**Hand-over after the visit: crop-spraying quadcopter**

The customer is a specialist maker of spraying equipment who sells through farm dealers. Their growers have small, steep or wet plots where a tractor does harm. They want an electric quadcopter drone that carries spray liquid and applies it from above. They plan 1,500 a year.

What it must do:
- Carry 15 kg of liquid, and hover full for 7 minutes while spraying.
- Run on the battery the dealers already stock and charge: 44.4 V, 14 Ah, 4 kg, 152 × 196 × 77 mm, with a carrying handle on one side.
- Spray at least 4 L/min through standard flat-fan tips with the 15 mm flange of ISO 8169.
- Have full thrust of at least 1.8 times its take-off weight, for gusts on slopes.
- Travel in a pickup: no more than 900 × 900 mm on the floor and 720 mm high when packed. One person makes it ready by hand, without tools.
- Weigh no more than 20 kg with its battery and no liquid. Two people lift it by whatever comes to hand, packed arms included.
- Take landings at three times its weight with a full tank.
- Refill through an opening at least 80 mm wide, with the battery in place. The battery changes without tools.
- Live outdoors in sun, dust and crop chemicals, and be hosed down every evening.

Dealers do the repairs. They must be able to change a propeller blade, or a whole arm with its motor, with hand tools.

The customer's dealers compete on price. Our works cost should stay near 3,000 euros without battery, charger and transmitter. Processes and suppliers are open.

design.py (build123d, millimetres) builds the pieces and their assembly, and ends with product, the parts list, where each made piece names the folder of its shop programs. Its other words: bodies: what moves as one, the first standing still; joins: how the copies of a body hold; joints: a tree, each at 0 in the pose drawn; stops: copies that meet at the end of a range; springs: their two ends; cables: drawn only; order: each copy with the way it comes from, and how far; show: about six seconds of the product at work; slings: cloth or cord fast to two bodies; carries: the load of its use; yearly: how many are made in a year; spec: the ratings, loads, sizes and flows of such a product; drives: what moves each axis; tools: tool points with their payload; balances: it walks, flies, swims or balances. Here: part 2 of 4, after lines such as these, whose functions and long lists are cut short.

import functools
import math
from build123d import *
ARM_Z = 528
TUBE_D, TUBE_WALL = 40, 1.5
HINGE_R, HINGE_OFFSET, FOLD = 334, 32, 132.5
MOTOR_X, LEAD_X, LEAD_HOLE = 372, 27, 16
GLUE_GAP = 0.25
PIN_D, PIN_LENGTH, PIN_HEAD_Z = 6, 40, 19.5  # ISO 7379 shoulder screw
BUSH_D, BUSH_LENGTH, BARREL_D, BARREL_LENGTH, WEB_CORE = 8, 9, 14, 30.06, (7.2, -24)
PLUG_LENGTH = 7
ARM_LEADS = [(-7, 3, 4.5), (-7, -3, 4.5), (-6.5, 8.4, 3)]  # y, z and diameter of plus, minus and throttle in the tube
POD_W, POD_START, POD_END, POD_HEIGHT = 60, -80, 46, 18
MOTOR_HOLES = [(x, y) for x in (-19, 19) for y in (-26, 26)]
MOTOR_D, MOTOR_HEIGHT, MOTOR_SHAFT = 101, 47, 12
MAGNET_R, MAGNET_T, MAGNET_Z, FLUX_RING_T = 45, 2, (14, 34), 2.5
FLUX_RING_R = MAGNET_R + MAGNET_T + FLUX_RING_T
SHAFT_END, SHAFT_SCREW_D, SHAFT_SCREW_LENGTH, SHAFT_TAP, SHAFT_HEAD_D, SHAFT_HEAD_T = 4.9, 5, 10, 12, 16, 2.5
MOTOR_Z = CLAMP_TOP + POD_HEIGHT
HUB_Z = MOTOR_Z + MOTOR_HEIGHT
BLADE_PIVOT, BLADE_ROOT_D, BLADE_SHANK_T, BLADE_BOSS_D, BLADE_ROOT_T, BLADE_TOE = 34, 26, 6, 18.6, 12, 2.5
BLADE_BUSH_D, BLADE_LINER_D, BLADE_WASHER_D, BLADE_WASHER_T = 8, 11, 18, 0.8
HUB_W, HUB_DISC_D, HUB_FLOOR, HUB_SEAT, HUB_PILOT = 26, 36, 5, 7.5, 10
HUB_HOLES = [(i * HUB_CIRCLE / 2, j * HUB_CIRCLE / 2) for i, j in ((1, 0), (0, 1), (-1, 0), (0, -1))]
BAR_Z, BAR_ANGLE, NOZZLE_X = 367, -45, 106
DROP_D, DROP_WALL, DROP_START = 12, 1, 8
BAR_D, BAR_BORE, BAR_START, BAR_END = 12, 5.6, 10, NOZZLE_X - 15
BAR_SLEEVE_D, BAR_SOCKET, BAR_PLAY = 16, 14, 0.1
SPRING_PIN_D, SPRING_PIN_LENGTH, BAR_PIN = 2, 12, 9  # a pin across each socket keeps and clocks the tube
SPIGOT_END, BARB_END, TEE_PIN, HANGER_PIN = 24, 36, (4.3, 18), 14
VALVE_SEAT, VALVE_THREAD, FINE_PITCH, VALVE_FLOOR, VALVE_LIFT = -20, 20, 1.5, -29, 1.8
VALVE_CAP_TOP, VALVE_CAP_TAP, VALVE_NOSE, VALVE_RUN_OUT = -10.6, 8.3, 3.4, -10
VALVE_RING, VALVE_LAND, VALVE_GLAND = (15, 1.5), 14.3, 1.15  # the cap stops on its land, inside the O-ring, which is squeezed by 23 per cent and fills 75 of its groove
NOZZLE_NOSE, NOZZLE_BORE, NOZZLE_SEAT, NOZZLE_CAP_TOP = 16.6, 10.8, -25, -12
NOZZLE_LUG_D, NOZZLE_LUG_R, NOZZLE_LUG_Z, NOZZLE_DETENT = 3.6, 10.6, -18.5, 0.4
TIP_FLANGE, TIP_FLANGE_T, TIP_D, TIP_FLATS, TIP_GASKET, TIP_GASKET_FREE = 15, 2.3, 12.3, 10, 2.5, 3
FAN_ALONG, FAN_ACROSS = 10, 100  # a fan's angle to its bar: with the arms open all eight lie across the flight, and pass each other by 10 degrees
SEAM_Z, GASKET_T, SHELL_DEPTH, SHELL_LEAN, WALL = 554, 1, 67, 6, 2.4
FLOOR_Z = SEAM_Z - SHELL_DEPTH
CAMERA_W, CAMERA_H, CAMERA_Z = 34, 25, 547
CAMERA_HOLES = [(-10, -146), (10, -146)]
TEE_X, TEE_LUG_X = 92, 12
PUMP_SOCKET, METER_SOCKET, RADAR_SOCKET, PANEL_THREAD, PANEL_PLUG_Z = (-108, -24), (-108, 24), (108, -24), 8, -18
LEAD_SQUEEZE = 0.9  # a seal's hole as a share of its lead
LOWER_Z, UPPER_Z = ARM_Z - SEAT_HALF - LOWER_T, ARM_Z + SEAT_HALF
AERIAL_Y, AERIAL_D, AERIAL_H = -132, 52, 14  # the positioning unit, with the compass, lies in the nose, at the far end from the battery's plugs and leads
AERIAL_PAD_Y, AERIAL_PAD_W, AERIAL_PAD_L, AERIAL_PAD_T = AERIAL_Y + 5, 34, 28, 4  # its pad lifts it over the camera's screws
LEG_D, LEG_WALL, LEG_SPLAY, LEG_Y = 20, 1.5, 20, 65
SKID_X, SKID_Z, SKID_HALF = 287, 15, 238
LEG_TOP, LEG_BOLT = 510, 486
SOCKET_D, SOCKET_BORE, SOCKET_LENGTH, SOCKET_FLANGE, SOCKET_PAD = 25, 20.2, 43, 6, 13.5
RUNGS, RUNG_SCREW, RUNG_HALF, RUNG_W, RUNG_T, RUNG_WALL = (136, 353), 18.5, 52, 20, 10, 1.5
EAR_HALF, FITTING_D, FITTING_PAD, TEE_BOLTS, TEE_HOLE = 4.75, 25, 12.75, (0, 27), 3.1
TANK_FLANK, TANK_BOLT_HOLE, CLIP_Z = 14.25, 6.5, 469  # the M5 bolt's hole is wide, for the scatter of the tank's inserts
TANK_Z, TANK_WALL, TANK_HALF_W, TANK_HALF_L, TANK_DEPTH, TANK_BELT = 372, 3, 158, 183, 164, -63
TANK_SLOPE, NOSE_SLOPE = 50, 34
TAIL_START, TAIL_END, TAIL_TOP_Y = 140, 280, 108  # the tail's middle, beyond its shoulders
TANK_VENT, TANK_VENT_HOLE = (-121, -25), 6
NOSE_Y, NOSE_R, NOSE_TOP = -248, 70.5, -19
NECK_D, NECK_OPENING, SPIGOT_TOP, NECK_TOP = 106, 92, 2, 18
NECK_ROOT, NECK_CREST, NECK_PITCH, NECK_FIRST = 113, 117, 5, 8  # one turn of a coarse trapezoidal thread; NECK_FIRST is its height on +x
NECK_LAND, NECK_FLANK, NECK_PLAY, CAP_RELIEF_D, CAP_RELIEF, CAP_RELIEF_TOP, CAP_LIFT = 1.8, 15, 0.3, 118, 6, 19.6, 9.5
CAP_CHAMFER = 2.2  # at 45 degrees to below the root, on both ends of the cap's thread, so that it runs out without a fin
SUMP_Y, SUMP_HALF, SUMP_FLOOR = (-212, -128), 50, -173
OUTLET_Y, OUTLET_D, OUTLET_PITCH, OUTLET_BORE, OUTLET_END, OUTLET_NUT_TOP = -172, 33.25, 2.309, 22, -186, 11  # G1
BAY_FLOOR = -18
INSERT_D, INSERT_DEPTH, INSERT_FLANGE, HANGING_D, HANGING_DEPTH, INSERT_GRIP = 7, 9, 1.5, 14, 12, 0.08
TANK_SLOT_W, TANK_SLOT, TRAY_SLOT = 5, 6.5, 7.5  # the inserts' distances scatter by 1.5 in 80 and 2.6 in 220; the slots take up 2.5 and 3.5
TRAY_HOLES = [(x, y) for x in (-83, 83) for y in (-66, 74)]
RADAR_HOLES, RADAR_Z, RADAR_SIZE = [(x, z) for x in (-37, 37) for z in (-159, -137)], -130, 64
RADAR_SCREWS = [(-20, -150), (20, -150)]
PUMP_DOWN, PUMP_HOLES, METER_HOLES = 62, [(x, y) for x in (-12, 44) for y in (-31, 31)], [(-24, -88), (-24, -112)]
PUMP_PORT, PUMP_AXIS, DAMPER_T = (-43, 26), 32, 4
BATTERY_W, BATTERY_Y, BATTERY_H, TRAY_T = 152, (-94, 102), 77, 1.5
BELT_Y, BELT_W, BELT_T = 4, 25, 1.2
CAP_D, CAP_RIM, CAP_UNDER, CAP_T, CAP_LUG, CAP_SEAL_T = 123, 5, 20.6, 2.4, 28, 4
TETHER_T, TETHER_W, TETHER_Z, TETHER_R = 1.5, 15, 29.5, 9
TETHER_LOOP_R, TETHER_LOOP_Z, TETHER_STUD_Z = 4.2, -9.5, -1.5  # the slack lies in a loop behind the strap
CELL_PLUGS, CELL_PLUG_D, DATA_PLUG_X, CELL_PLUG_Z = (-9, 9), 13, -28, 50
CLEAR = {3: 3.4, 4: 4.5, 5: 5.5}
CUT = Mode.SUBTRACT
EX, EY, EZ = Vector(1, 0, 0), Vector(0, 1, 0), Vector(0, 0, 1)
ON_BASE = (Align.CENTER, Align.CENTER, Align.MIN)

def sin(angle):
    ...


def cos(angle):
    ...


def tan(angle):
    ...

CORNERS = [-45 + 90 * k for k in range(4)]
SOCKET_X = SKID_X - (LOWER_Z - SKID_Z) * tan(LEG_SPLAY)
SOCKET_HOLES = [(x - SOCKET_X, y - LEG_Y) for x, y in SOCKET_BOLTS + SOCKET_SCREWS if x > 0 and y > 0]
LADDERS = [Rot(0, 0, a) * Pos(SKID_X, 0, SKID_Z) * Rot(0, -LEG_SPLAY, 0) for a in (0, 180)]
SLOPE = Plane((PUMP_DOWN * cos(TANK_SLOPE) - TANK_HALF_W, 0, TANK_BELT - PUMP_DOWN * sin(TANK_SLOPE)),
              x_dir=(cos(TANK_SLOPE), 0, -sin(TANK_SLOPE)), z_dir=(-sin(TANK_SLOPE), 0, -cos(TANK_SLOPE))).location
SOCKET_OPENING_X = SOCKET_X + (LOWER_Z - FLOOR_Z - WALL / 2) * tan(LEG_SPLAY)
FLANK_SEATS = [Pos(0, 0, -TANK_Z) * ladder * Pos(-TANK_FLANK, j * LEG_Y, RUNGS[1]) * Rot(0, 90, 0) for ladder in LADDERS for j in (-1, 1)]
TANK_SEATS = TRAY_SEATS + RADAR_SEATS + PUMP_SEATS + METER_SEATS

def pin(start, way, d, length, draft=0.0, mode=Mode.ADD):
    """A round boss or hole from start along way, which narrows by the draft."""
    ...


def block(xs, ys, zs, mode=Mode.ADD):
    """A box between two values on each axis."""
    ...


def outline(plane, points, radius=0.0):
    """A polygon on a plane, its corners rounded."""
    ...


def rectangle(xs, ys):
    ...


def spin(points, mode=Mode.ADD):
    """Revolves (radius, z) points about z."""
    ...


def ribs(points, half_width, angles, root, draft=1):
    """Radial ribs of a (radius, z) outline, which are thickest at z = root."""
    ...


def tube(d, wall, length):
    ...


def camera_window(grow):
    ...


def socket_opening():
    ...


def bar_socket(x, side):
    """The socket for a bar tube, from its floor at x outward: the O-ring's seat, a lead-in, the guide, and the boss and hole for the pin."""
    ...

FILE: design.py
def make_bar_tee():
    """Liquid comes from the hose's barb down the middle to the valve seat, and rises round it to the two bars. The spigot is bonded and pinned in the drop tube."""
    root, spigot = VALVE_THREAD / 2 - 1, (DROP_D - GLUE_GAP) / 2 - DROP_WALL
    barbs = [p for z in (BARB_END - 8, BARB_END - 4) for p in ((2.3, z), (2.7, z + 0.2))]
    with BuildPart() as part:
        spin([(0, VALVE_SEAT), (root, VALVE_SEAT), (root, VALVE_SEAT + VALVE_NOSE - 1), (VALVE_THREAD / 2, VALVE_SEAT + VALVE_NOSE), (VALVE_THREAD / 2, VALVE_CAP_TOP + 0.1),
              (7.5, VALVE_RUN_OUT + 1), (7.5, 3), (DROP_D / 2 + 0.4, DROP_START), (spigot, DROP_START), (spigot, SPIGOT_END - 1), (spigot - 0.6, SPIGOT_END), (2.3, SPIGOT_END + 0.6),
              *barbs, (2.2, BARB_END), (0, BARB_END)])
        pin((-BAR_START, 0, 0), EX, 14, 2 * BAR_START)
        for side in (1, -1):
            pin((side * (BAR_START - 1.5), 0, 0), side * EX, BAR_SLEEVE_D, BAR_SOCKET + 1.5)
        spin([(3, VALVE_SEAT), (5.7, VALVE_SEAT), (5.45, 3.5), (3.25, 3.5)], CUT)
        pin((0, 0, VALVE_SEAT), EZ, 3.7, DROP_START - VALVE_SEAT, 0.5, CUT)
        pin((0, 0, BARB_END), -EZ, 2.8, BARB_END - DROP_START, 0.5, CUT)
        for side in (1, -1):
            bar_socket(side * BAR_START, side)
            pin((side * BAR_START, 0, 0), -side * EX, BAR_BORE, 6, 1, CUT)
        pin((TEE_PIN[0], -DROP_D, TEE_PIN[1]), EY, SPRING_PIN_D, 2 * DROP_D, mode=CUT)
    return part.part


def make_valve_cap():
    top, groove, tapped, minor = VALVE_CAP_TOP, VALVE_SEAT - VALVE_GLAND, VALVE_CAP_TOP - VALVE_CAP_TAP, (VALVE_THREAD - FINE_PITCH) / 2
    with BuildPart() as part:
        spin([(VALVE_THREAD / 2, top), (12.4, top), (12.2, -22), (8.8, -30), (7.8, -31), (0, -31), (0, VALVE_FLOOR), (6, VALVE_FLOOR), (6.08, VALVE_SEAT),
              (VALVE_LAND / 2, VALVE_SEAT), (VALVE_LAND / 2, groove), (minor - 0.05, groove), (minor, tapped), (VALVE_THREAD / 2, tapped)])
        ribs([(11.5, top), (15, top), (14.6, -22), (10.5, -25)], 1.25, range(45, 360, 90), top)
    return part.part


def make_valve_poppet():
    bottom = VALVE_FLOOR + VALVE_LIFT - VALVE_SEAT
    with BuildPart() as part:
        spin([(0, 0), (5.85, 0), (5.85, bottom), (4, bottom), (3.8, -2), (0, -2)])
    return part.part


def make_valve_spring():
    return tube(6, 0.4, VALVE_SEAT - 2 - VALVE_FLOOR)


def make_nozzle_body():
    """An elbow about the nozzle's axis, with two lugs for a quarter-turn cap; the bar comes from -x."""
    nose, floor = NOZZLE_NOSE / 2, BAR_END - NOZZLE_X
    with BuildPart() as part:
        pin((floor, 0, 0), EX, 12, 10.5 - floor)
        fillet(part.edges().sort_by(Axis.X)[-1], 1.5)
        pin((floor + 2, 0, 0), -EX, BAR_SLEEVE_D, BAR_SOCKET + 2)
        spin([(0, 0), (5.6, 0), (5.6, -7), (nose, -10), (nose, NOZZLE_SEAT + 0.5), (nose - 0.5, NOZZLE_SEAT), (0, NOZZLE_SEAT)])
        pin((0, -NOZZLE_LUG_R, NOZZLE_LUG_Z), EY, NOZZLE_LUG_D, 2 * NOZZLE_LUG_R)
        bar_socket(floor, -1)
        pin((floor, 0, 0), EX, BAR_BORE + 1.4, 8 - floor, 0.5, CUT)
        spin([(0, NOZZLE_SEAT), (NOZZLE_BORE / 2, NOZZLE_SEAT), (NOZZLE_BORE / 2 - 0.2, -11), (3.1, -8), (3, -1), (0, -1)], CUT)
    return part.part




LEG_HOLES = [(TEE_BOLTS[1], TEE_HOLE), (RUNGS[1], TANK_BOLT_HOLE)]


def make_leg():
    with BuildPart() as part:
        add(tube(LEG_D, LEG_WALL, LEG_TOP - LEG_D / 2))
        pin((0, -LEG_D, LEG_BOLT - LEG_D / 2), EY, 4.2, 2 * LEG_D, mode=CUT)
        for z, d in LEG_HOLES:
            pin((-LEG_D, 0, z - LEG_D / 2), EX, d, 2 * LEG_D, mode=CUT)
    return part.part


def make_skid():
    with BuildPart() as part:
        add(tube(LEG_D, LEG_WALL, 2 * SKID_HALF))
        for side in (-1, 1):
            pin((-LEG_D, 0, SKID_HALF + side * LEG_Y), EX, TEE_HOLE, 2 * LEG_D, mode=CUT)
    return part.part


SOCKET_WAY = Vector(sin(LEG_SPLAY), 0, -cos(LEG_SPLAY))
SOCKET_BOLT_AT = SOCKET_WAY * ((LOWER_Z - SKID_Z) / cos(LEG_SPLAY) - LEG_BOLT)


def socket_flange(depth, radius):
    xs, ys = ((min(values) - radius, max(values) + radius) for values in zip(*SOCKET_HOLES))
    return outline(Plane((depth * tan(LEG_SPLAY), 0, -depth)), rectangle(xs, ys), radius)


def make_leg_socket(bore=True):
    """Its top lies under the lower plate; without bore it is the raw casting."""
    along = Plane(SOCKET_WAY * -8, x_dir=EY, z_dir=SOCKET_WAY)
    with BuildPart() as part:
        pin(along.origin, SOCKET_WAY, SOCKET_D + 1.3, SOCKET_LENGTH + 8, 1)
        extrude(outline(along, rectangle((-SOCKET_PAD - 0.7, SOCKET_PAD + 0.7), (-5, 5))), SOCKET_LENGTH + 3, taper=1)
        split(bisect_by=Plane.XY.offset(-1), keep=Keep.BOTTOM)
        loft([socket_flange(0, 7), socket_flange(SOCKET_FLANGE, 6.8)])
        if bore:
            pin(along.origin, SOCKET_WAY, SOCKET_BORE, SOCKET_LENGTH + 9, mode=CUT)
            pin(SOCKET_BOLT_AT - EY * 20, EY, 4.2, 40, mode=CUT)
            for x, y in SOCKET_HOLES:
                pin((x, y, 0), -EZ, 4, SOCKET_FLANGE + 3, mode=CUT)
    return part.part


def make_socket_sealant():
    """The bead between a leg socket and its opening in the shell."""
    with BuildPart() as part:
        with BuildSketch(Plane((SOCKET_OPENING_X - SOCKET_X, 0, FLOOR_Z - LOWER_Z))):
            socket_opening()
        extrude(amount=WALL)
        add(make_leg_socket(bore=False), mode=CUT)
    return part.part


def make_skid_tee():
    """One of two like halves, which one bolt through the skid and one through the leg draw together."""
    split_gap, half, top = 0.25, 21, 37
    face = Plane.YZ.offset(split_gap)
    with BuildPart() as part:
        pin((0, -half, 0), EY, FITTING_D, 2 * half)
        pin((0, 0, 0), EZ, FITTING_D - 0.2, top)
        extrude(outline(face, rectangle((0.05 - half, half - 0.05), (-15, top - 0.05))), 15, taper=1, mode=Mode.INTERSECT)
        for z in TEE_BOLTS:
            pin((LEG_D / 2, 0, z), EX, 8.4, FITTING_PAD - LEG_D / 2, 10)
            pin((0, 0, z), EX, CLEAR[3], FITTING_PAD, mode=CUT)
        pin((0, -half - 1, 0), EY, LEG_D, 2 * half + 2, mode=CUT)
        pin((0, 0, 0), EZ, LEG_D, top + 1, mode=CUT)
    return part.part


def make_rung_clamp():
    with BuildPart() as part:
        pin((0, 0, 0), EZ, FITTING_D, 14, 0.75)
        extrude(outline(Plane.XY, rectangle((-EAR_HALF, EAR_HALF), (9, RUNG_SCREW + 5.5))), 8, taper=0.5)
        pin((0, 0, 0), EZ, LEG_D, 14, -0.5, CUT)
        extrude(outline(Plane.XY, rectangle((-0.75, 0.75), (5, 30))), 14, taper=-0.5, mode=CUT)
        mirror(about=Plane.XY)
        pin((-EAR_HALF, RUNG_SCREW, 0), EX, CLEAR[4], 2 * EAR_HALF, mode=CUT)
    return part.part


def make_tank_clamp():
    """The upper rung's clamp. The tank's bolt passes through it and the leg, and draws its inner pad onto the tank's insert."""
    with BuildPart() as part:
        add(make_rung_clamp())
        for side, face in ((1, FITTING_PAD), (-1, TANK_FLANK)):
            pin((side * (LEG_D / 2 + 0.5), 0, 0), side * EX, 12, face - LEG_D / 2 - 0.5, 5)
        pin((-TANK_FLANK, 0, 0), EX, TANK_BOLT_HOLE, TANK_FLANK + FITTING_PAD, mode=CUT)
    return part.part


def make_rung():
    """A channel along y, its back on x = 0."""
    with BuildPart() as part:
        block((-RUNG_T, 0), (-RUNG_HALF, RUNG_HALF), (-RUNG_W / 2, RUNG_W / 2))
        block((-RUNG_T, -RUNG_WALL), (-RUNG_HALF, RUNG_HALF), (RUNG_WALL - RUNG_W / 2, RUNG_W / 2 - RUNG_WALL), CUT)
        for y in (RUNG_SCREW - LEG_Y, LEG_Y - RUNG_SCREW):
            pin((0, y, 0), -EX, CLEAR[4], RUNG_WALL, mode=CUT)
    return part.part


def make_skid_cap():
    """Along z from the end of the skid, with two grooves round its bulb."""
    r, bore = SKID_Z, LEG_D / 2 - 0.4
    grooves = [p for z in (-20, -9) for p in ((r, z - 1), (r - 1.2, z - 0.7), (r - 1.2, z + 0.7), (r, z + 1))]
    with BuildPart() as part:
        spin([(bore, -54), (12, -54), (12.4, -46), (r, -26), *grooves, (r, 5), (0, 5), (0, 0), (bore, 0)])
        fillet(part.edges().filter_by(GeomType.CIRCLE).sort_by(Axis.Z)[-1], 6)
    return part.part


# Tank


def rounded(core, radius):
    with BuildPart() as part:
        add(core)
        offset(amount=radius)
    return part.part


def faceted(planes, radius):
    """The convex body behind the (point, outward normal) planes, with round edges."""
    with BuildPart() as core:
        Box(800, 800, 800)
        for point, normal in planes:
            split(bisect_by=Plane(point, z_dir=normal).offset(-radius), keep=Keep.BOTTOM)
    return rounded(core.part, radius)


def round_front(y, radius, back, top, bottom):
    """A block with a half-round front."""
    with BuildPart() as part:
        pin((0, y, bottom), EZ, 2 * radius, top - bottom)
        block((-radius, radius), (y, back), (bottom, top))
    return part.part


@functools.cache
def tank_body():
    """The tank as a solid."""
    flank = Plane(FLANK_SEATS[0])
    chin = ((0, -TANK_HALF_L, -136), (0, -sin(NOSE_SLOPE), -cos(NOSE_SLOPE)))
    half = [
        ((0, 0, 0), (0, 0, 1)),
        ((0, 0, -TANK_DEPTH), (0, 0, -1)),
        ((flank.origin.X, 0, flank.origin.Z), tuple(flank.z_dir)),
        ((TANK_HALF_W, 0, TANK_BELT), (1, 0, 0)),
        ((TANK_HALF_W, 0, TANK_BELT), (sin(TANK_SLOPE), 0, -cos(TANK_SLOPE))),
        # Front
        ((0, -TANK_HALF_L, 0), (0, -1, 0)),
        ((0, -TANK_HALF_L, -11), (0, -sin(20), cos(20))),
        ((131, -180, -89), (cos(35) * cos(24), -sin(35) * cos(24), sin(24))),
        chin,
        # Tail
        ((0, TAIL_END, 0), (0, 1, 0)),
        ((0, TAIL_TOP_Y, 0), (0, sin(15), cos(15))),
        ((TANK_HALF_W, TAIL_START, TANK_BELT), (cos(43) * cos(19), sin(43) * cos(19), sin(19))),
        ((TANK_HALF_W, TAIL_START + 6, TANK_BELT), (cos(23) * cos(45), sin(23) * cos(45), -sin(45))),
        ((0, TAIL_START, -TANK_DEPTH), (0, sin(12), -cos(12))),
    ]
    planes = sorted({((i * p[0], p[1], p[2]), (i * n[0], round(n[1], 9), n[2])) for p, n in half for i in (1, -1)})
    r = 7
    with BuildPart() as nose:
        add(round_front(NOSE_Y + 4, NOSE_R - r, -150, NOSE_TOP - r, -TANK_DEPTH))
        split(bisect_by=Plane(chin[0], z_dir=chin[1]).offset(-r - 0.5), keep=Keep.BOTTOM)
    with BuildPart() as sump:
        block((r - SUMP_HALF, SUMP_HALF - r), (SUMP_Y[0] + r, SUMP_Y[1] - r), (SUMP_FLOOR + r, -100))
    with BuildPart() as bay:
        extrude(outline(Plane.XY.offset(BAY_FLOOR + r), rectangle((-93, 93), (-104, 220))), 20, taper=-35)
    with BuildPart() as part:
        add(faceted(planes, 8))
        add(rounded(nose.part, r))
        add(rounded(sump.part, r))
        # The radar's niche under the nose, and the battery's bay on top, which drains over the tail
        add(rounded(round_front(NOSE_Y + 4, 40 - r, SUMP_Y[0] - r - 0.3, -64 - r, -200), r), mode=CUT)
        add(rounded(bay.part, r), mode=CUT)
        # Two grooves stiffen each side of the floor
        for turn in (0, 180):
            for y in (-55, 55):
                groove = Plane(Rot(0, 0, turn) * SLOPE * Pos(0, y, 8))
                with BuildSketch(groove) as slot:
                    with Locations((-3, 0)):
                        SlotCenterToCenter(66, 26)
                    split(bisect_by=Plane.XZ)
                revolve(slot.sketch, Axis(groove.origin, groove.x_dir), mode=CUT)
        pin((0, NOSE_Y, NOSE_TOP - 10), EZ, NECK_D, SPIGOT_TOP - NOSE_TOP + 10)
    return part.part


def insert_pockets(wall):
    """The room of each insert, with a wall of this thickness over it."""
    pockets = []
    for seats, d, depth in ((TANK_SEATS, INSERT_D, INSERT_DEPTH), (FLANK_SEATS, HANGING_D, HANGING_DEPTH)):
        with BuildPart(mode=Mode.PRIVATE) as part:
            pin((0, 0, 0), -EZ, d - INSERT_GRIP + 2 * wall, depth + wall)
            if wall:
                fillet(part.edges().sort_by(Axis.Z)[0], wall)
        pockets += [seat * part.part for seat in seats]
    return pockets


def tank_room():
    with BuildPart() as part:
        add(rounded(tank_body(), -TANK_WALL))
        add(insert_pockets(TANK_WALL), mode=CUT)
    return part.part


def make_tank():
    with BuildPart() as part:
        add(tank_body())
        add(tank_room(), mode=CUT)
        pin((0, NOSE_Y, SPIGOT_TOP), -EZ, NECK_OPENING, TANK_WALL, mode=CUT)
        pin((0, OUTLET_Y, SUMP_FLOOR), EZ, OUTLET_BORE, TANK_WALL, mode=CUT)
        pin((*TANK_VENT, 0), -EZ, TANK_VENT_HOLE, TANK_WALL, mode=CUT)
        add(insert_pockets(0), mode=CUT)
    return part.part


def neck_thread(crest, land, height, start, angle):
    """A stretch of the filler's right-handed thread from one angle on: its crest's radius and width, and its height on +x."""
    foot = NECK_ROOT / 2 - 0.3
    half = land / 2 + (crest - foot) * tan(NECK_FLANK)
    with BuildPart(mode=Mode.PRIVATE) as part:
        section = outline(Plane.XZ, [(foot, -half), (crest, -land / 2), (crest, land / 2), (foot, half)])
        sweep(section, Edge.make_helix(NECK_PITCH, NECK_PITCH * angle / 360, foot), is_frenet=True)
    return part.part.moved(Pos(0, 0, height + NECK_PITCH * start / 360) * Rot(0, 0, start))


CAP_BORE_R, CAP_GROOVE_R, CAP_GROOVE_W, CAP_GROOVE_Z = NECK_ROOT / 2 + NECK_PLAY, NECK_CREST / 2 + NECK_PLAY, NECK_LAND + NECK_PLAY, NECK_FIRST + NECK_PLAY / 2


def make_filler_cap(thread=True):
    """About the neck's axis, on the tank's z; without thread it is the moulding. On top a step, a ring and six lugs, whose sloping sides pass under the tether."""
    r, top = CAP_D / 2, CAP_UNDER + CAP_T
    with BuildPart() as part:
        spin([(4, CAP_UNDER), (CAP_BORE_R - 0.05, CAP_UNDER), (CAP_BORE_R + 0.1, CAP_RIM + CAP_CHAMFER), (CAP_BORE_R + 0.1 + CAP_CHAMFER, CAP_RIM), (r, CAP_RIM), (r - 0.25, top - 2.2), (r - 1.2, top - 2),
              (r - 1.3, top - 0.8), (r - 2.1, top), (42, top), (40.5, top + 1), (38.5, top + 1), (37, top), (4, top)])
        ribs([(38, top - 0.5), (r - 1.5, top - 0.5), (r - 1.8, CAP_LUG - 1.5), (r - 4, CAP_LUG), (r - 10, CAP_LUG)], 3.4, range(0, 360, 60), top - 0.5, draft=20)
        if thread:
            pin((0, 0, CAP_RELIEF_TOP), -EZ, CAP_RELIEF_D, CAP_RELIEF, mode=CUT)
            pin((0, 0, CAP_RELIEF_TOP - CAP_RELIEF), -EZ, CAP_RELIEF_D, CAP_CHAMFER + 0.5, 45, CUT)
            for start in range(-360, 720, 180):
                add(neck_thread(CAP_GROOVE_R, CAP_GROOVE_W, CAP_GROOVE_Z, start, 180), mode=CUT)
    return part.part


def make_filler_collar():
    """The slotted ring under the cap: it is spin-welded over the tank's spigot, carries the cap's thread, and has a stud for the tether."""
    r, root = NECK_D / 2, NECK_ROOT / 2
    with BuildPart() as part:
        spin([(r + 0.25, NOSE_TOP), (r + 4.4, NOSE_TOP), (r + 4.3, NOSE_TOP + 3), (root, NOSE_TOP + 3.5),
              (root, NECK_TOP - 0.4), (root - 0.4, NECK_TOP), (r - 0.2, NECK_TOP), (r - 0.5, SPIGOT_TOP + 2.5), (r - 4.25, SPIGOT_TOP + 2.2), (r - 4.4, SPIGOT_TOP), (r, SPIGOT_TOP)])
        for start in (-30, 100, 230):
            add(neck_thread(NECK_CREST / 2, NECK_LAND, NECK_FIRST, start, 130))
        pin((0, TETHER_FOOT + 0.5, TETHER_STUD_Z), -EY, 4, TETHER_T + 1)
        pin((0, TETHER_FOOT - TETHER_T, TETHER_STUD_Z), -EY, 5.6, 1.6, 30)
        with BuildSketch(Plane.YZ):
            with Locations((0, -10)):
                SlotOverall(32, 6)
        extrude(amount=CAP_D, both=True, mode=CUT)
    return part.part


TETHER_FOOT = -NECK_ROOT / 2
TETHER_Y = TETHER_FOOT - TETHER_T - 2 * TETHER_LOOP_R


def tether_blank(end):
    """The tether's ring and its strap as far as y = end."""
    with BuildSketch() as sketch:
        Circle(12)
        Polygon(*rectangle((-TETHER_W / 2, TETHER_W / 2), (end, 0)), align=None)
        Circle(6.2, mode=CUT)
    return sketch.sketch


def make_cap_tether():
    """A rubber strap whose ring turns under the vent's button. It passes over the lugs, and is 126 long from button to stud; the cap is off at 105."""
    across = (-TETHER_W / 2, TETHER_W / 2)
    knee, loop = Vector(0, TETHER_Y + TETHER_R, TETHER_Z - TETHER_R), Vector(0, TETHER_Y + TETHER_LOOP_R, TETHER_LOOP_Z)
    with BuildPart() as part:
        extrude(Pos(0, 0, TETHER_Z) * tether_blank(knee.Y), TETHER_T)
        revolve(outline(Plane.XZ.offset(-knee.Y), rectangle(across, (TETHER_Z, TETHER_Z + TETHER_T))), Axis(knee, EX), 90)
        block(across, (TETHER_Y - TETHER_T, TETHER_Y), (loop.Z, knee.Z))
        revolve(outline(Plane.XY.offset(loop.Z), rectangle(across, (TETHER_Y - TETHER_T, TETHER_Y))), Axis(loop, EX), 180)
        block(across, (TETHER_FOOT - TETHER_T, TETHER_FOOT), (loop.Z, TETHER_STUD_Z + 5.5))
        pin((0, TETHER_FOOT, TETHER_STUD_Z), -EY, 4.1, TETHER_T, mode=CUT)
    return part.part


TRAY_HALF, TRAY_LIP, TRAY_LIP_HALF = 89, 9, 60
TRAY_GRIP, TRAY_GRIP_HALF = (172, 194), 108
TRAY_ENDS, TRAY_SHOULDERS = (BATTERY_Y[0] - 1, BATTERY_Y[1] + 1), (BATTERY_Y[0] + 6, BATTERY_Y[1] - 6)
TRAY_EDGE_BREAK = 0.3  # on both faces, wherever the hand or the strap meets an edge


def tank_slots(holes, length=TANK_SLOT):
    """Slots for screws in the tank's inserts. They point to their middle, as the tank's shrinkage does."""
    middle = sum(map(Vector, holes), Vector()) / len(holes)
    with BuildSketch() as sketch:
        for x, y in holes:
            with Locations((x, y)):
                SlotOverall(length, TANK_SLOT_W, rotation=math.degrees(math.atan2(y - middle.Y, x - middle.X)))
    return sketch.sketch


def tray_blank(ends):
    """The battery plate's flat, with tabs that reach to the two ends, and a slotted grip over the tank's tail."""
    front, rear = TRAY_SHOULDERS
    with BuildSketch() as sketch:
        add(outline(Plane.XY, rectangle((-TRAY_HALF, TRAY_HALF), (front, TRAY_GRIP[1])), 5))
        add(outline(Plane.XY, rectangle((-TRAY_GRIP_HALF, TRAY_GRIP_HALF), TRAY_GRIP), 9))
        add(outline(Plane.XY, rectangle((-TRAY_LIP_HALF - 10, TRAY_LIP_HALF + 10), (rear, TRAY_GRIP[0])), 5), mode=CUT)
        with Locations(*[(side * (TRAY_GRIP_HALF - 25), sum(TRAY_GRIP) / 2) for side in (-1, 1)]):
            SlotOverall(36, 8, mode=CUT)
        Polygon(*rectangle((-TRAY_LIP_HALF, TRAY_LIP_HALF), ends), align=None)
        add(tank_slots(TRAY_HOLES, TRAY_SLOT), mode=CUT)
        with Locations(*[(side * (BATTERY_W / 2 + BELT_T / 2), BELT_Y) for side in (-1, 1)]):
            SlotOverall(BELT_W + 5, 3.5, rotation=90, mode=CUT)
        for side in (-1, 1):
            with Locations(*[(side * 35, y) for y in range(-56, 65, 20)]):
                SlotOverall(56, 8, rotation=side * 30, mode=CUT)
    return sketch.sketch


def make_battery_plate():
    front, rear = TRAY_ENDS
    with BuildPart() as part:
        extrude(tray_blank((front + TRAY_T, rear - TRAY_T)), TRAY_T)
        for y, way in ((front, -1), (rear, 1)):
            root = y - way * TRAY_T
            revolve(outline(Plane.XZ.offset(-root), rectangle((-TRAY_LIP_HALF, TRAY_LIP_HALF), (0, TRAY_T))), Axis((0, root, 2 * TRAY_T), way * EX), 90)
            block((-TRAY_LIP_HALF, TRAY_LIP_HALF), (y, y + way * TRAY_T), (2 * TRAY_T, TRAY_LIP))
    return part.part


RADAR_PLATE_T = 3


def make_radar_plate():
    with BuildPart() as part:
        extrude(outline(Plane.XY, rectangle((-44, 44), (SUMP_FLOOR + 3, RADAR_Z + 1)), 3), RADAR_PLATE_T)
        extrude(tank_slots(RADAR_HOLES), RADAR_PLATE_T, mode=CUT)
        for x, y in RADAR_SCREWS:
            pin((x, y, 0), EZ, CLEAR[3], RADAR_PLATE_T, mode=CUT)
            pin((x, y, 0), EZ, 6.72, 1.7, 45, CUT)
    return part.part

# Bought units


def make_controller_case():
    """The motor controller's sealed case; the motor stands on it and its screws pass through it."""
    with BuildPart() as part:
        extrude(outline(Plane.XY, rectangle((POD_START, POD_END), (-POD_W / 2, POD_W / 2)), 4), POD_HEIGHT)
        extrude(outline(Plane.XY.offset(POD_HEIGHT), rectangle((POD_START, POD_START + 22), (-22, 22)), 4), 9, taper=5)
        for y in range(-12, 13, 6):
            block((POD_START + 5, POD_START + 17), (y - 1, y + 1), (POD_HEIGHT + 8, POD_HEIGHT + 9), CUT)
        # A ramp covers the three phase leads on their way into the motor
        extrude(outline(Plane.XZ, [(POD_START + 20, POD_HEIGHT), (POD_START + 20, POD_HEIGHT + 8), (-MOTOR_D / 2 - 1.2, POD_HEIGHT + 14), (-MOTOR_D / 2 - 1.2, POD_HEIGHT)]), 9, both=True)
        block((POD_START + 3, POD_END - 3), (-21, 21), (2.5, POD_HEIGHT - 2.5), CUT)
        pin((LEAD_X, 0, 0), EZ, LEAD_HOLE, 2.5, mode=CUT)
        for x, y in MOTOR_HOLES:
            pin((x, y, 0), EZ, CLEAR[4], POD_HEIGHT, mode=CUT)
    return part.part


def make_controller_board():
    """Twelve transistors, two capacitors and the processor on their board."""
    with BuildPart() as part:
        block((POD_START + 4, POD_END - 4), (-20, 20), (2.5, 4.1))
        with Locations((8, 0, 4.1)):
            with GridLocations(11, 22, 6, 2):
                Box(9, 11, 2.4, align=ON_BASE)
        block((-40, -30), (-5, 5), (4.1, 5.5))
        for y in (-9, 9):
            pin((POD_START + 6, y, 9), EX, 10, 26)
    return part.part


def make_motor_base():
    with BuildPart() as part:
        spin([(9, 0), (43, 0), (43, 3), (17, 3), (17, 38), (14, 38), (14, 30), (12, 30), (12, 13), (14, 13), (14, 4), (9, 4)])
        with PolarLocations(44, 24):
            Box(8, 3, 4.5, rotation=(0, 0, 25), align=ON_BASE)
        for x, y in MOTOR_HOLES:
            pin((x, y, 0), EZ, 9, 9)
            pin((x, y, 0), EZ, 4, 9, mode=CUT)
    return part.part


def make_motor_stator():
    """89 x 20 class lamination stack with 24 teeth, on a spoked carrier."""
    with BuildPart() as part:
        with BuildSketch(Plane.XY.offset(14)):
            Circle(31)
            Circle(17, mode=CUT)
            with PolarLocations(23.5, 6):
                Circle(4.5, mode=CUT)
            with PolarLocations(37, 24):
                Rectangle(13, 4)
            with PolarLocations(43.4, 24):
                Rectangle(1.8, 9)
        extrude(amount=20)
    return part.part


def make_motor_winding():
    with BuildPart() as part:
        spin(rectangle((32, 42), (11, 37)))
        with Locations((0, 0, 24)):
            with PolarLocations(37, 24):
                Box(13, 4, 20, mode=CUT)
    return part.part


def make_motor_bearing():
    return tube(28, 8, 8)


def make_motor_bell():
    """The rotor's bell with its shaft, the seat of the flux ring, ten cooling slots and the pilot for the hub."""
    r = MOTOR_D / 2
    with BuildPart() as part:
        spin([(0, SHAFT_END), (MOTOR_SHAFT / 2, SHAFT_END), (MOTOR_SHAFT / 2, 38.1), (8, 38.1), (8, 39), (17, 39), (19, 44), (r - 2.5, 44),
              (r - 2.5, MAGNET_Z[1]), (FLUX_RING_R, MAGNET_Z[1]), (FLUX_RING_R, 5.5), (r, 5.5),
              (r, MOTOR_HEIGHT - 1.5), (r - 1.5, MOTOR_HEIGHT), (HUB_PILOT / 2 - 0.02, MOTOR_HEIGHT), (HUB_PILOT / 2 - 0.02, MOTOR_HEIGHT + 3), (4.4, MOTOR_HEIGHT + 3.6), (0, MOTOR_HEIGHT + 3.6)])
        with Locations((0, 0, 40.5)):
            with PolarLocations(r, 10):
                Box(8, 11, 3.6, mode=CUT)
        for x, y in HUB_HOLES:
            pin((x, y, MOTOR_HEIGHT), -EZ, 4, 8, mode=CUT)
        pin((0, 0, SHAFT_END), EZ, SHAFT_SCREW_D, SHAFT_TAP, mode=CUT)
    return part.part


def make_motor_shaft_screw():
    """It is tight on the shaft's end, with thread lock. Its wide head carries the thrust into the lower bearing's inner ring."""
    r, head = SHAFT_SCREW_D / 2, SHAFT_HEAD_D / 2
    with BuildPart() as part:
        spin([*shank(SHAFT_SCREW_D, SHAFT_SCREW_LENGTH), (r, 0), (head, 0), (head, SHAFT_HEAD_T), (0, SHAFT_HEAD_T)])
        hexagon(3, SHAFT_HEAD_T, -2, CUT)
    return part.part


def make_motor_magnets():
    """28 magnets of N42SH, bonded in the steel ring that returns their flux."""
    with BuildPart() as part:
        spin(rectangle((MAGNET_R, FLUX_RING_R), MAGNET_Z))
        with Locations((0, 0, MAGNET_Z[0])):
            with PolarLocations(MAGNET_R, 28):
                Box(2 * MAGNET_T, 1.6, MAGNET_Z[1] - MAGNET_Z[0], align=ON_BASE, mode=CUT)
    return part.part


def make_arm_lamp():
    with BuildPart() as part:
        spin([(0, -1.6), (12, -1.6), (12, 0), (4.5, 0), (3.5, 2), (0, 2.6)])
    return part.part


def make_pump_case():
    """Diaphragm pump, 123 x 76 x 52 class: head and ports at -x, foot plate on z = 0."""
    lift = INSERT_FLANGE + DAMPER_T
    with BuildPart() as part:
        side = [(-57, 9), (62, 9), (71, 18), (65, 41), (51, 55), (-40, 55), (-55, 29)]
        extrude(outline(Plane.XZ, [(x, z - lift) for x, z in side], 2), 23, both=True)
        extrude(outline(Plane.XY, rectangle((-20, 52), (-38, 38)), 5), 4)
        block((-56, -26), (-20, 20), (0, 4))
        for x in (-27, -20, 24):
            block((x, x + 3), (-25, 25), (4, 46))
        pin((PUMP_PORT[0], -40, PUMP_PORT[1] - lift), EY, 12, 80)
        pin((PUMP_PORT[0], -40, PUMP_PORT[1] - lift), EY, 7, 80, mode=CUT)
        pin((PUMP_PORT[0], -40, PUMP_PORT[1] - lift), EY, 8, 12, mode=CUT)  # push-in outlet
        pin((-14, 0, PUMP_AXIS - lift), EX, 32, 64, mode=CUT)
        pin((-24, 0, PUMP_AXIS - lift), EX, 6.06, 80, mode=CUT)
        pin((0, 0, 0), EZ, 3, PUMP_AXIS - lift, mode=CUT)  # breather
        extrude(tank_slots(PUMP_HOLES), 4, mode=CUT)
    return part.part


def make_pump_rotor():
    with BuildPart() as part:
        pin((-23.9, 0, 0), EX, 6, 79.8)
        pin((4, 0, 0), EX, 30.5, 40)
        pin((-12, 1.5, 0), EX, 16, 9)
    return part.part


def make_flowmeter():
    x, z, y = PUMP_PORT[0], PUMP_PORT[1] - INSERT_FLANGE, (METER_HOLES[0][1] + METER_HOLES[1][1]) / 2
    with BuildPart() as part:
        extrude(outline(Plane.XY, rectangle((x - 10, METER_HOLES[0][0] + 7), (y - 19, y + 19)), 3), 3)
        pin((x, y, 3), EZ, 26, z + 6)
        pin((x, y - 26, z), EY, 13, 52)
        pin((x, y - 26, z), EY, 8, 52, mode=CUT)
        extrude(tank_slots(METER_HOLES), 3, mode=CUT)
    return part.part


def make_hose_splitter():
    """A push-in Y whose stem, along z, goes into the flowmeter."""
    with BuildPart() as part:
        pin((0, 0, -12), EZ, 8, 14)
        with BuildSketch():
            SlotCenterToCenter(13, 13)
        extrude(amount=24)
        pin((0, 0, -12), EZ, 5.5, 18, mode=CUT)
        pin((-8, 0, 6), EX, 5.5, 16, mode=CUT)
        for x in (-6.5, 6.5):
            pin((x, 0, 6), EZ, 8, 18, mode=CUT)
    return part.part


def make_hose_tee():
    """A push-in tee with a lug, hanging from z = 0; its inlet looks toward -x."""
    with BuildPart() as part:
        pin((0, -18, -6.5), EY, 12, 36)
        pin((0, 0, -6.5), -EX, 11.8, 20)
        extrude(outline(Plane.XY.offset(-3), rectangle((-3, TEE_LUG_X + 5), (-5, 5)), 2), 3)
        pin((0, -18, -6.5), EY, 6, 36, mode=CUT)
        pin((0, 0, -6.5), -EX, 8, 20, mode=CUT)
        pin((TEE_LUG_X, 0, 0), -EZ, 3.1, 3, mode=CUT)
    return part.part


def tip_flats(play):
    with BuildSketch() as sketch:
        Circle((TIP_D + play) / 2)
        Rectangle(TIP_FLANGE, TIP_FLATS + play, mode=Mode.INTERSECT)
    return sketch.sketch


def nozzle_cap(fan):
    """A winged quarter-turn cap, whose slot holds the tip's flats at the fan's angle. The gasket draws each lug into a detent. The tracks' cams are not drawn"""
    top, bore, pocket, lip = NOZZLE_CAP_TOP, NOZZLE_NOSE / 2 + 0.15, TIP_FLANGE / 2 + 0.2, NOZZLE_SEAT - TIP_GASKET - TIP_FLANGE_T
    track = rectangle((bore - 1, NOZZLE_LUG_R + 0.4), (NOZZLE_LUG_Z - NOZZLE_LUG_D / 2 - 0.6, NOZZLE_LUG_Z + NOZZLE_LUG_D / 2 - NOZZLE_DETENT))
    with BuildPart() as part:
        spin([(bore, top), (12.3, top), (12.8, top - 0.8), (12.5, lip - 2.5), (11.5, lip - 3.7), (9.5, lip - 3.7), (9, lip - 2.2), (0, lip - 2.2), (0, lip), (pocket, lip),
              (pocket, NOZZLE_SEAT - 0.8), (bore, NOZZLE_SEAT - 0.8)])
        ribs([(11.5, top - 1), (15, top - 1), (18, top - 4.5), (18, lip), (15.5, lip - 2.5), (11.5, lip - 2.5)], 2.2, (0, 180), top - 1)
        extrude(Pos(0, 0, lip) * Rot(0, 0, fan) * tip_flats(0.25), -3, mode=CUT)
        block((-NOZZLE_LUG_R - 0.4, NOZZLE_LUG_R + 0.4), (-NOZZLE_LUG_D / 2 - 0.3, NOZZLE_LUG_D / 2 + 0.3), (track[0][1], top), CUT)
        for angle in (77, 257):
            revolve(outline(Plane.XZ.rotated((0, 0, angle)), track), Axis.Z, 103, mode=CUT)
        pin((0, -NOZZLE_LUG_R - 0.3, NOZZLE_LUG_Z), EY, NOZZLE_LUG_D, 2 * NOZZLE_LUG_R + 0.6, mode=CUT)
    return part.part


def make_nozzle_tip():
    """Its fan lies along x, with the flats."""
    with BuildPart() as part:
        pin((0, 0, 0), -EZ, TIP_FLANGE, TIP_FLANGE_T)
        extrude(tip_flats(0), -8.5)
        spin([(0, 0), (3, 0), (3, -4), (0.6, -6.5), (0.6, -8.5), (0, -8.5)], CUT)
        block((-TIP_D, TIP_D), (-0.5, 0.5), (-8.5, -7), CUT)
    return part.part


def make_nozzle_strainer():
    with BuildPart() as part:
        spin([(4, 0), (TIP_FLANGE / 2, 0), (TIP_FLANGE / 2, TIP_GASKET_FREE), (5, TIP_GASKET_FREE), (5, 9), (3, 9), (3, 8.2), (4, 8.2)])
    return part.part


def make_filler_screen():
    """It hangs by its rim on the tank's spigot, inside the cap's seal."""
    r = NECK_OPENING / 2
    with BuildPart() as part:
        spin([(r + 2, 1), (r - 1.5, 1), (r - 5, -35), (0, -35), (0, -36), (r - 4.2, -36), (r - 0.6, 0), (r + 2, 0)])
        with Locations((0, 0, -35.5)):
            with PolarLocations(26, 6):
                Cylinder(9, 2, mode=CUT)
    return part.part


def make_outlet_fitting():
    """Its flange is spin-welded under the sump; z from the end of its thread."""
    r, top, bore = OUTLET_D / 2, SUMP_FLOOR - OUTLET_END, OUTLET_BORE / 2
    with BuildPart() as part:
        spin([(bore - 2, 0), (r - 1.2, 0), (r, 1.2), (r, top - 1.5), (r + 3, top - 1.5), (r + 3, top), (bore - 0.1, top), (bore - 0.1, top + 2.5), (bore - 2, top + 2.5)])
    return part.part


OUTLET_TAP, OUTLET_WASHER, OUTLET_FLANGE = 11, 2.5, 30
OUTLET_LIP = -OUTLET_WASHER - 2


def make_outlet_nut():
    """About the outlet's axis, z from the end of the tank's fitting."""
    r, minor, top = OUTLET_D / 2, (OUTLET_D - OUTLET_PITCH) / 2, OUTLET_NUT_TOP
    with BuildPart() as part:
        spin([(r, top), (r + 3.8, top), (r + 3.5, OUTLET_LIP - 1.5), (r + 1.5, OUTLET_LIP - 2.4), (12.5, OUTLET_LIP - 2.4), (12.5, OUTLET_LIP),
              (minor - 0.1, OUTLET_LIP), (minor - 0.05, top - OUTLET_TAP), (r, top - OUTLET_TAP)])
        ribs([(r + 1.5, top), (r + 6.3, top), (r + 6, OUTLET_LIP - 0.5), (r + 1.5, OUTLET_LIP - 1.5)], 1.3, range(0, 360, 30), top)
    return part.part


ELBOW_Z, ELBOW_REACH, ELBOW_BORES = -38, 21, (11, 7)


def make_outlet_elbow():
    with BuildPart() as part:
        spin([(0, 1.5), (6.7, 1.5), (7.1, 0.8), (7.1, -OUTLET_WASHER), (OUTLET_FLANGE / 2, -OUTLET_WASHER), (OUTLET_FLANGE / 2, OUTLET_LIP),
              (8, OUTLET_LIP), (8, -17), (7, -18), (7, ELBOW_Z - 6.5), (0, ELBOW_Z - 6.5)])
        fillet(part.edges().filter_by(GeomType.CIRCLE).sort_by(Axis.Z)[0], 4)
        pin((0, 0, ELBOW_Z), EY, 10, ELBOW_REACH)
        for y in (ELBOW_REACH - 10, ELBOW_REACH - 5):
            pin((0, y, ELBOW_Z), EY, 11.2, 5, 6)
            pin((0, y, ELBOW_Z), -EY, 11.2, 0.4, 60)
        pin((0, 0, 1.5), -EZ, ELBOW_BORES[0], 5.5 - ELBOW_Z, 1.5, CUT)
        pin((0, ELBOW_REACH, ELBOW_Z), -EY, ELBOW_BORES[1], ELBOW_REACH - 1, 0.5, CUT)
    return part.part


def make_cap_vent():
    """A breather with a button that keeps the tether, z from the cap's top."""
    under = TETHER_Z - CAP_UNDER - CAP_T
    with BuildPart() as part:
        spin([(1, -CAP_T - 2), (3.6, -CAP_T - 2), (4.8, -CAP_T), (4.2, -CAP_T), (4.2, 0), (11, 0), (11, under), (6, under),
              (6, under + TETHER_T + 0.2), (15, under + TETHER_T + 0.2), (14.5, under + 3), (1, under + 3.2)])
    return part.part


def vent_plug(hole, wall):
    """A snap-in vent; its head lies on z = 0."""
    r = hole / 2
    with BuildPart() as part:
        spin([(r - 1.2, -wall - 2), (r - 0.3, -wall - 2), (r + 0.45, -wall), (r + 0.2, -wall), (r + 0.2, 0), (r + 2.5, 0), (r + 2.5, 2.4), (r + 1.7, 3), (0.5, 3), (0.5, 1), (r - 1.2, 1)])
    return part.part


def make_battery():
    """A cased pack with corner bumpers, a strap handle, and at its rear two power sockets and a data socket."""
    half, (front, rear) = BATTERY_W / 2, BATTERY_Y
    with BuildPart() as part:
        extrude(outline(Plane.XY, rectangle((2.5 - half, half - 2.5), (front + 2.5, rear - 2.5)), 4), BATTERY_H - 3)
        for side in (-1, 1):
            for y, way in ((front, 1), (rear, -1)):
                corner = [(half - 24, 0), (half - 7, 0), (half, 7), (half, 30), (half - 24, 30)]
                extrude(outline(Plane.XY, [(side * x, y + way * v) for x, v in corner]), BATTERY_H)
            block((side * (half - 4), side * half), (BELT_Y - 16, BELT_Y + 16), (0, BATTERY_H - 3))
        handle = [(-3, -42), (4, -42), (43, 40), (43, 60), (4, 70), (-3, 70), (-3, 67), (3, 67), (40, 57.5), (40, 41), (2, -39), (-3, -39)]
        extrude(outline(Plane.XY.offset(31), [(half + x, y) for x, y in handle]), 17)
        block((-half - 4, 3 - half), (28, 62), (30, 44))
        for x in CELL_PLUGS:
            pin((x, rear, CELL_PLUG_Z), -EY, CELL_PLUG_D, 18, mode=CUT)
        pin((DATA_PLUG_X, rear, CELL_PLUG_Z), -EY, 8, 10, mode=CUT)
    return part.part


def round_plug(d, depth):
    """Along z, from the battery's end; each is slim enough to pass the holes in the frame on its lead."""
    with BuildPart() as part:
        spin([(0, -depth), (d / 2 - 0.6, -depth), (d / 2 + 0.01, 0.6 - depth), (d / 2 + 0.01, 14), (d / 2 - 1.5, 18), (0, 18)])
    return part.part


def make_panel_socket():
    """It is put through the floor from inside, with its sealing flange; z from the floor's underside."""
    with BuildPart() as part:
        hexagon(13, WALL, 3)
        spin([(0, -9), (PANEL_THREAD / 2 - 0.5, -9), (PANEL_THREAD / 2, -8.5), (PANEL_THREAD / 2, WALL + 4.5), (0, WALL + 4.5)])
    return part.part


def make_panel_plug():
    """An angled plug with its coupling ring, placed as its socket is; the cable leaves along x."""
    with BuildPart() as part:
        spin([(PANEL_THREAD / 2, -4.5), (5.2, -4.5), (5.2, -12), (4.6, -12), (4.6, PANEL_PLUG_Z - 5), (0, PANEL_PLUG_Z - 5), (0, -9.5), (PANEL_THREAD / 2, -9.5)])
        pin((0, 0, PANEL_PLUG_Z), EX, 8.6, 22, 2)
    return part.part


def make_cable_clip():
    """A band round the leg, with an eye on its inner side."""
    with BuildPart() as part:
        pin((0, 0, -2), EZ, LEG_D + 2, 4)
        pin((-LEG_D / 2 - 4.6, -2, 0), EY, 8.6, 4)
        pin((-LEG_D / 2 - 4.6, -2, 0), EY, 6.2, 4, mode=CUT)
        pin((0, 0, -5), EZ, LEG_D - 0.04, 10, mode=CUT)
    return part.part


def make_battery_strap():
    half, top = BATTERY_W / 2, TRAY_T + BATTERY_H - 3
    with BuildPart() as part:
        extrude(outline(Plane.XZ, rectangle((-half - BELT_T, half + BELT_T), (-BELT_T, top + BELT_T)), BELT_T), BELT_W / 2, both=True)
        block((-half, half), (-BELT_W, BELT_W), (0, top), CUT)
    return part.part


def make_radar():
    with BuildPart() as part:
        extrude(outline(Plane.XY, rectangle((-RADAR_SIZE / 2, RADAR_SIZE / 2), (RADAR_Z - RADAR_SIZE / 2, RADAR_Z + RADAR_SIZE / 2)), 4), 12)
        fillet(part.edges().group_by(Axis.Z)[-1], 1.5)
        pin((0, RADAR_Z - RADAR_SIZE / 2, 6), -EY, 7, 3)
        for x, y in RADAR_SCREWS:
            pin((x, y, 0), EZ, 3, 7, mode=CUT)
    return part.part


def make_camera():
    """On the body's x and y, z from the lens."""
    top = UPPER_Z - CAMERA_Z
    with BuildPart() as part:
        extrude(outline(Plane.XZ.offset(160), camera_window(-0.6)), 11.5)
        block((-15, 15), (-160, -138), (-11, top))
        pin((0, -171.5, 0), EY, 14, 0.6, mode=CUT)
        for x, y in CAMERA_HOLES:
            pin((x, y, top), -EZ, 3, 8, mode=CUT)
    return part.part


def module(length, width, height, sockets, side_sockets=0):
    """A cased electronics module with keyed sockets in its two ends, and in its sides."""
    with BuildPart() as part:
        extrude(outline(Plane.XY, rectangle((-width / 2, width / 2), (-length / 2, length / 2)), 3), height)
        chamfer(part.edges().group_by(Axis.Z)[-1], 1)
        with Locations((0, 0, height / 2)):
            with GridLocations(10, length, sockets, 2):
                Box(8, 6, 5, mode=CUT)
            if side_sockets:
                with GridLocations(width, 20, 2, side_sockets):
                    Box(6, 8, 5, mode=CUT)
    return part.part


def make_flight_controller():
    return module(72, 48, 17, 4, 2)


def make_power_module():
    return module(54, 34, 14, 2)


def make_bus_hub():
    return module(50, 34, 12, 3)


def make_radio():
    return module(34, 46, 13, 2)


def make_positioning_unit():
    with BuildPart() as part:
        Cylinder(AERIAL_D / 2, AERIAL_H, align=ON_BASE)
        fillet(part.edges().sort_by(Axis.Z)[-1], 5)
    return part.part


def make_positioning_pad():
    with BuildPart() as part:
        Box(AERIAL_PAD_W, AERIAL_PAD_L, AERIAL_PAD_T, align=ON_BASE)
    return part.part


def make_controller_pad():
    with BuildPart() as part:
        Box(44, 66, 3, align=ON_BASE)
    return part.part


XT90_LENGTH = 36


def make_arm_plug():
    """An XT90 pair that lies on the board's corner and points along x from its pins; plug and socket are one piece here"""
    with BuildPart() as part:
        extrude(outline(Plane.YZ.offset(-2.5), [(-10.4, 0), (7.6, 0), (10.4, 2.8), (10.4, 7.2), (7.6, 10), (-10.4, 10)]), XT90_LENGTH + 2.5, dir=EX)
    return part.part


def make_small_plug():
    """An upright XT30 pair; plug and socket are one piece here"""
    with BuildPart() as part:
        extrude(outline(Plane.XY, [(-5.1, -2.6), (3.6, -2.6), (5.1, -1.1), (5.1, 1.1), (3.6, 2.6), (-5.1, 2.6)]), 17)
    return part.part


# Standard parts

KEY = {3: 2.5, 4: 3, 5: 4}


def hexagon(across, z, height, mode=Mode.ADD):
    with BuildSketch(Plane.XY.offset(z)) as sketch:
        RegularPolygon(across / 2, 6, major_radius=False)
    extrude(sketch.sketch, height, mode=mode)


def shank(d, length):
    return [(0, -length), (d * 0.39, -length), (d / 2, d * 0.12 - length)]


def cap_screw(d, length):
    """ISO 4762"""
    r = {3: 2.75, 4: 3.5}[d]
    with BuildPart() as part:
        spin([*shank(d, length), (d / 2, 0), (r, 0), (r, d * 0.9), (r * 0.9, d), (0, d)])
        hexagon(KEY[d], d, -d * 0.55, CUT)
    return part.part


def button_screw(d, length):
    """ISO 7380"""
    r, high = 0.95 * d, 0.55 * d
    with BuildPart() as part:
        spin([*shank(d, length), (d / 2, 0), (r, 0), (r, high * 0.15), (r * 0.9, high * 0.4), (r * 0.41, high), (0, high)])
        hexagon(d / 2 + 0.5, high, -high * 0.6, CUT)
    return part.part


def sunk_screw(d, length):
    """ISO 10642"""
    with BuildPart() as part:
        spin([*shank(d, length), (d / 2, -0.62 * d), (1.12 * d, 0), (0, 0)])
        hexagon(d / 2 + 0.5, 0, -0.44 * d, CUT)
    return part.part


def tapping_screw(d, length):
    r, high = 0.95 * d, 0.83 * d
    with BuildPart() as part:
        spin([(0, -length), (0.1 * d, -length), (d / 2, 0.8 * d - length), (d / 2, 0), (r, 0), (r, high * 0.58), (r * 0.65, high), (0, high)])
        for across in ((0.5 * d, 0.1 * d), (0.1 * d, 0.5 * d)):
            block((-across[0], across[0]), (-across[1], across[1]), (high / 2, high), CUT)
    return part.part


def lock_nut(d):
    """ISO 10511"""
    across, metal, high = {3: (5.5, 2.4, 4), 4: (7, 3.2, 5), 5: (8, 4.7, 6.2)}[d]
    with BuildPart() as part:
        hexagon(across, 0, metal)
        pin((0, 0, metal), EZ, across * 0.94, high - metal, 16)
        pin((0, 0, 0), EZ, d, high, mode=CUT)
    return part.part


def clinch_nut(d):
    body, high, neck = {3: (6.3, 1.5, 4.2), 4: (7.9, 2, 5.4)}[d]
    with BuildPart() as part:
        spin([(d / 2, -0.9), (neck / 2, -0.9), (neck / 2, 0), (body / 2, 0), (body / 2, high), (d / 2, high)])
    return part.part


def make_tank_insert():
    """Its knurl and waist, into which the wall melts, are not drawn"""
    with BuildPart() as part:
        spin([(2, INSERT_FLANGE), (5, INSERT_FLANGE), (5, 0), (INSERT_D / 2, 0), (INSERT_D / 2, -INSERT_DEPTH), (0, -INSERT_DEPTH), (0, 1 - INSERT_DEPTH), (2, 1 - INSERT_DEPTH)])
    return part.part


def make_hanging_insert():
    """Flush with the flank. Its knurl and waist are not drawn"""
    with BuildPart() as part:
        spin([(2.5, 0), (HANGING_D / 2, 0), (HANGING_D / 2, -HANGING_DEPTH), (0, -HANGING_DEPTH), (0, 1.5 - HANGING_DEPTH), (2.5, 1.5 - HANGING_DEPTH)])
    return part.part


def make_blade_liner():
    """Its knurl is not drawn"""
    with BuildPart() as part:
        spin(rectangle((BLADE_BUSH_D / 2 + 0.03, BLADE_LINER_D / 2), (-BLADE_ROOT_T / 2, BLADE_ROOT_T / 2)))
    return part.part


def make_spring_pin():
    """ISO 8752, along z about its middle. Its slit is not drawn"""
    r, half = SPRING_PIN_D / 2, SPRING_PIN_LENGTH / 2
    with BuildPart() as part:
        spin([(0.6, -half), (r - 0.15, -half), (r, 0.4 - half), (r, half - 0.4), (r - 0.15, half), (0.6, half)])
    return part.part


def make_panel_nut():
    """ISO 4035"""
    with BuildPart() as part:
        hexagon(13, 0, 4)
        pin((0, 0, 0), EZ, PANEL_THREAD, 4, mode=CUT)
    return part.part


def post(length):
    """A hexagonal spacer, tapped M3 through."""
    with BuildPart() as part:
        hexagon(5.5, 0, length)
        pin((0, 0, 0), EZ, 3, length, mode=CUT)
    return part.part


def make_hinge_pin():
    with BuildPart() as part:
        spin([*shank(5, PIN_LENGTH + 9.5), (2.5, -PIN_LENGTH), (PIN_D / 2 - 0.3, -PIN_LENGTH), (PIN_D / 2 - 0.02, 0.3 - PIN_LENGTH), (PIN_D / 2 - 0.02, 0), (5, 0), (5, 4.1), (4.6, 4.5), (0, 4.5)])
        hexagon(3, 4.5, -2.5, CUT)
    return part.part


def make_hinge_bush():
    with BuildPart() as part:
        spin([(PIN_D / 2 + 0.02, 1), (6, 1), (6, 0), (BUSH_D / 2, 0), (BUSH_D / 2, 0.4 - BUSH_LENGTH), (BUSH_D / 2 - 0.3, -BUSH_LENGTH), (PIN_D / 2 + 0.02, -BUSH_LENGTH)])
    return part.part


def o_ring(bore, cord):
    with BuildPart() as part:
        Torus((bore + cord) / 2, cord / 2)
    return part.part


def bushing():
    """Lines the mouth of a tube that begins at z = 0."""
    r = TUBE_D / 2 - TUBE_WALL
    with BuildPart() as part:
        spin([(r - 1.2, -0.7), (r + 1, -0.7), (r + 1, 0), (r + 0.4, 0), (r + 0.4, 7), (r - 0.4, 8), (r - 1.2, 8)])
    return part.part


def make_stub_plug():
    """Shuts the stub's outer end and grips the leads; z points into the stub. Its slits are not drawn"""
    r = TUBE_D / 2 - TUBE_WALL + 0.5
    with BuildPart() as part:
        spin([(0, 0), (r, 0), (r - 0.1, PLUG_LENGTH - 1.5), (r - 1.2, PLUG_LENGTH), (r - 4, PLUG_LENGTH), (r - 4, 4), (0, 4)])
        for y, z, d in ARM_LEADS:
            pin((z, y, 0), EZ, d * LEAD_SQUEEZE, PLUG_LENGTH, mode=CUT)
    return part.part


def make_lead_sleeve():
    """Lines the hole in the clamp's table, and keys the clamp to the notch in the tube; z from the table."""
    with BuildPart() as part:
        spin(rectangle((LEAD_HOLE / 2 - 1.6, LEAD_HOLE / 2 + 0.3), (-6.5, 0)))
    return part.part


def grommet(hole, leads, wall=WALL, squeeze=LEAD_SQUEEZE):
    """A grommet with a hole for each lead; one that must go round plugged leads is slit."""
    with BuildPart() as part:
        r = hole / 2
        spin([(0, -1.5), (r + 1.5, -1.5), (r + 1.5, 0), (r + 0.3, 0), (r + 0.3, wall), (r + 1, wall), (r + 0.5, wall + 1.5), (0, wall + 1.5)])
        for x, y, d in leads:
            pin((x, y, -1.5), EZ, d * squeeze, wall + 3, mode=CUT)
    return part.part


# Where each copy stands

EACH = range(4)
OVER, ALONG_X, ALONG_Y = Rot(180, 0, 0), Rot(0, 90, 0), Rot(-90, 0, 0)
STUBS = [Rot(0, 0, angle) * Pos(0, 0, ARM_Z) for angle in CORNERS]
ROOTS = [stub * Pos(HINGE_R, 0, 0) for stub in STUBS]
PIVOTS = [root * Pos(0, -HINGE_OFFSET, 0) for root in ROOTS]
ARMS = [pivot * Rot(0, 0, -FOLD) * Pos(0, HINGE_OFFSET, 0) for pivot in PIVOTS]
PODS = [arm * Pos(MOTOR_X, 0, 0) for arm in ARMS]
MOTORS = [pod * Pos(0, 0, MOTOR_Z) for pod in PODS]
HUBS = [pod * Pos(0, 0, HUB_Z) for pod in PODS]
BLADE_PINS = [hub * Pos(0, side * BLADE_PIVOT, HUB_SEAT) for hub in HUBS for side in (1, -1)]
BLADES = [seat * Pos(0, 0, 2 * BLADE_WASHER_T + BLADE_ROOT_T / 2) * Rot(0, 0, 180 + BLADE_TOE * (-1) ** i) for i, seat in enumerate(BLADE_PINS)]
DROPS = [pod * Pos(0, 0, BAR_Z - ARM_Z) for pod in PODS]
BARS = [drop * Rot(0, 0, BAR_ANGLE) for drop in DROPS]
HALF_BARS = [bar * Rot(0, 0, angle) for bar in BARS for angle in (0, 180)]
NOZZLES = [half * Pos(NOZZLE_X, 0, 0) for half in HALF_BARS]
FANS = [nozzle * Rot(0, 0, FAN_ALONG if i // 2 % 2 else FAN_ACROSS) for i, nozzle in enumerate(NOZZLES)]
BAR_SOCKETS = [half * Pos(x, 0, 0) * Rot(0, 90 * side, 0) for half in HALF_BARS for x, side in ((BAR_START, 1), (BAR_END, -1))]
LEGS = [ladder * Pos(0, side * LEG_Y, 0) for ladder in LADDERS for side in (-1, 1)]
TEE_HALVES = [leg * Rot(0, 0, angle) for leg in LEGS for angle in (0, 180)]
SOCKETS = [Rot(0, 0, angle) * Pos(SOCKET_X, side * LEG_Y, LOWER_Z) for angle in (0, 180) for side in (-1, 1)]
RUNG_ENDS = [ladder * Pos(0, side * (LEG_Y - RUNG_SCREW), z) * ALONG_X for ladder in LADDERS for z in RUNGS for side in (-1, 1)]
TANK = Pos(0, 0, TANK_Z)
NECK, OUTLET = TANK * Pos(0, NOSE_Y, 0), TANK * Pos(0, OUTLET_Y, OUTLET_END)
PUMP, METER = TANK * SLOPE * Pos(0, 0, INSERT_FLANGE + DAMPER_T), TANK * SLOPE * Pos(0, 0, INSERT_FLANGE)
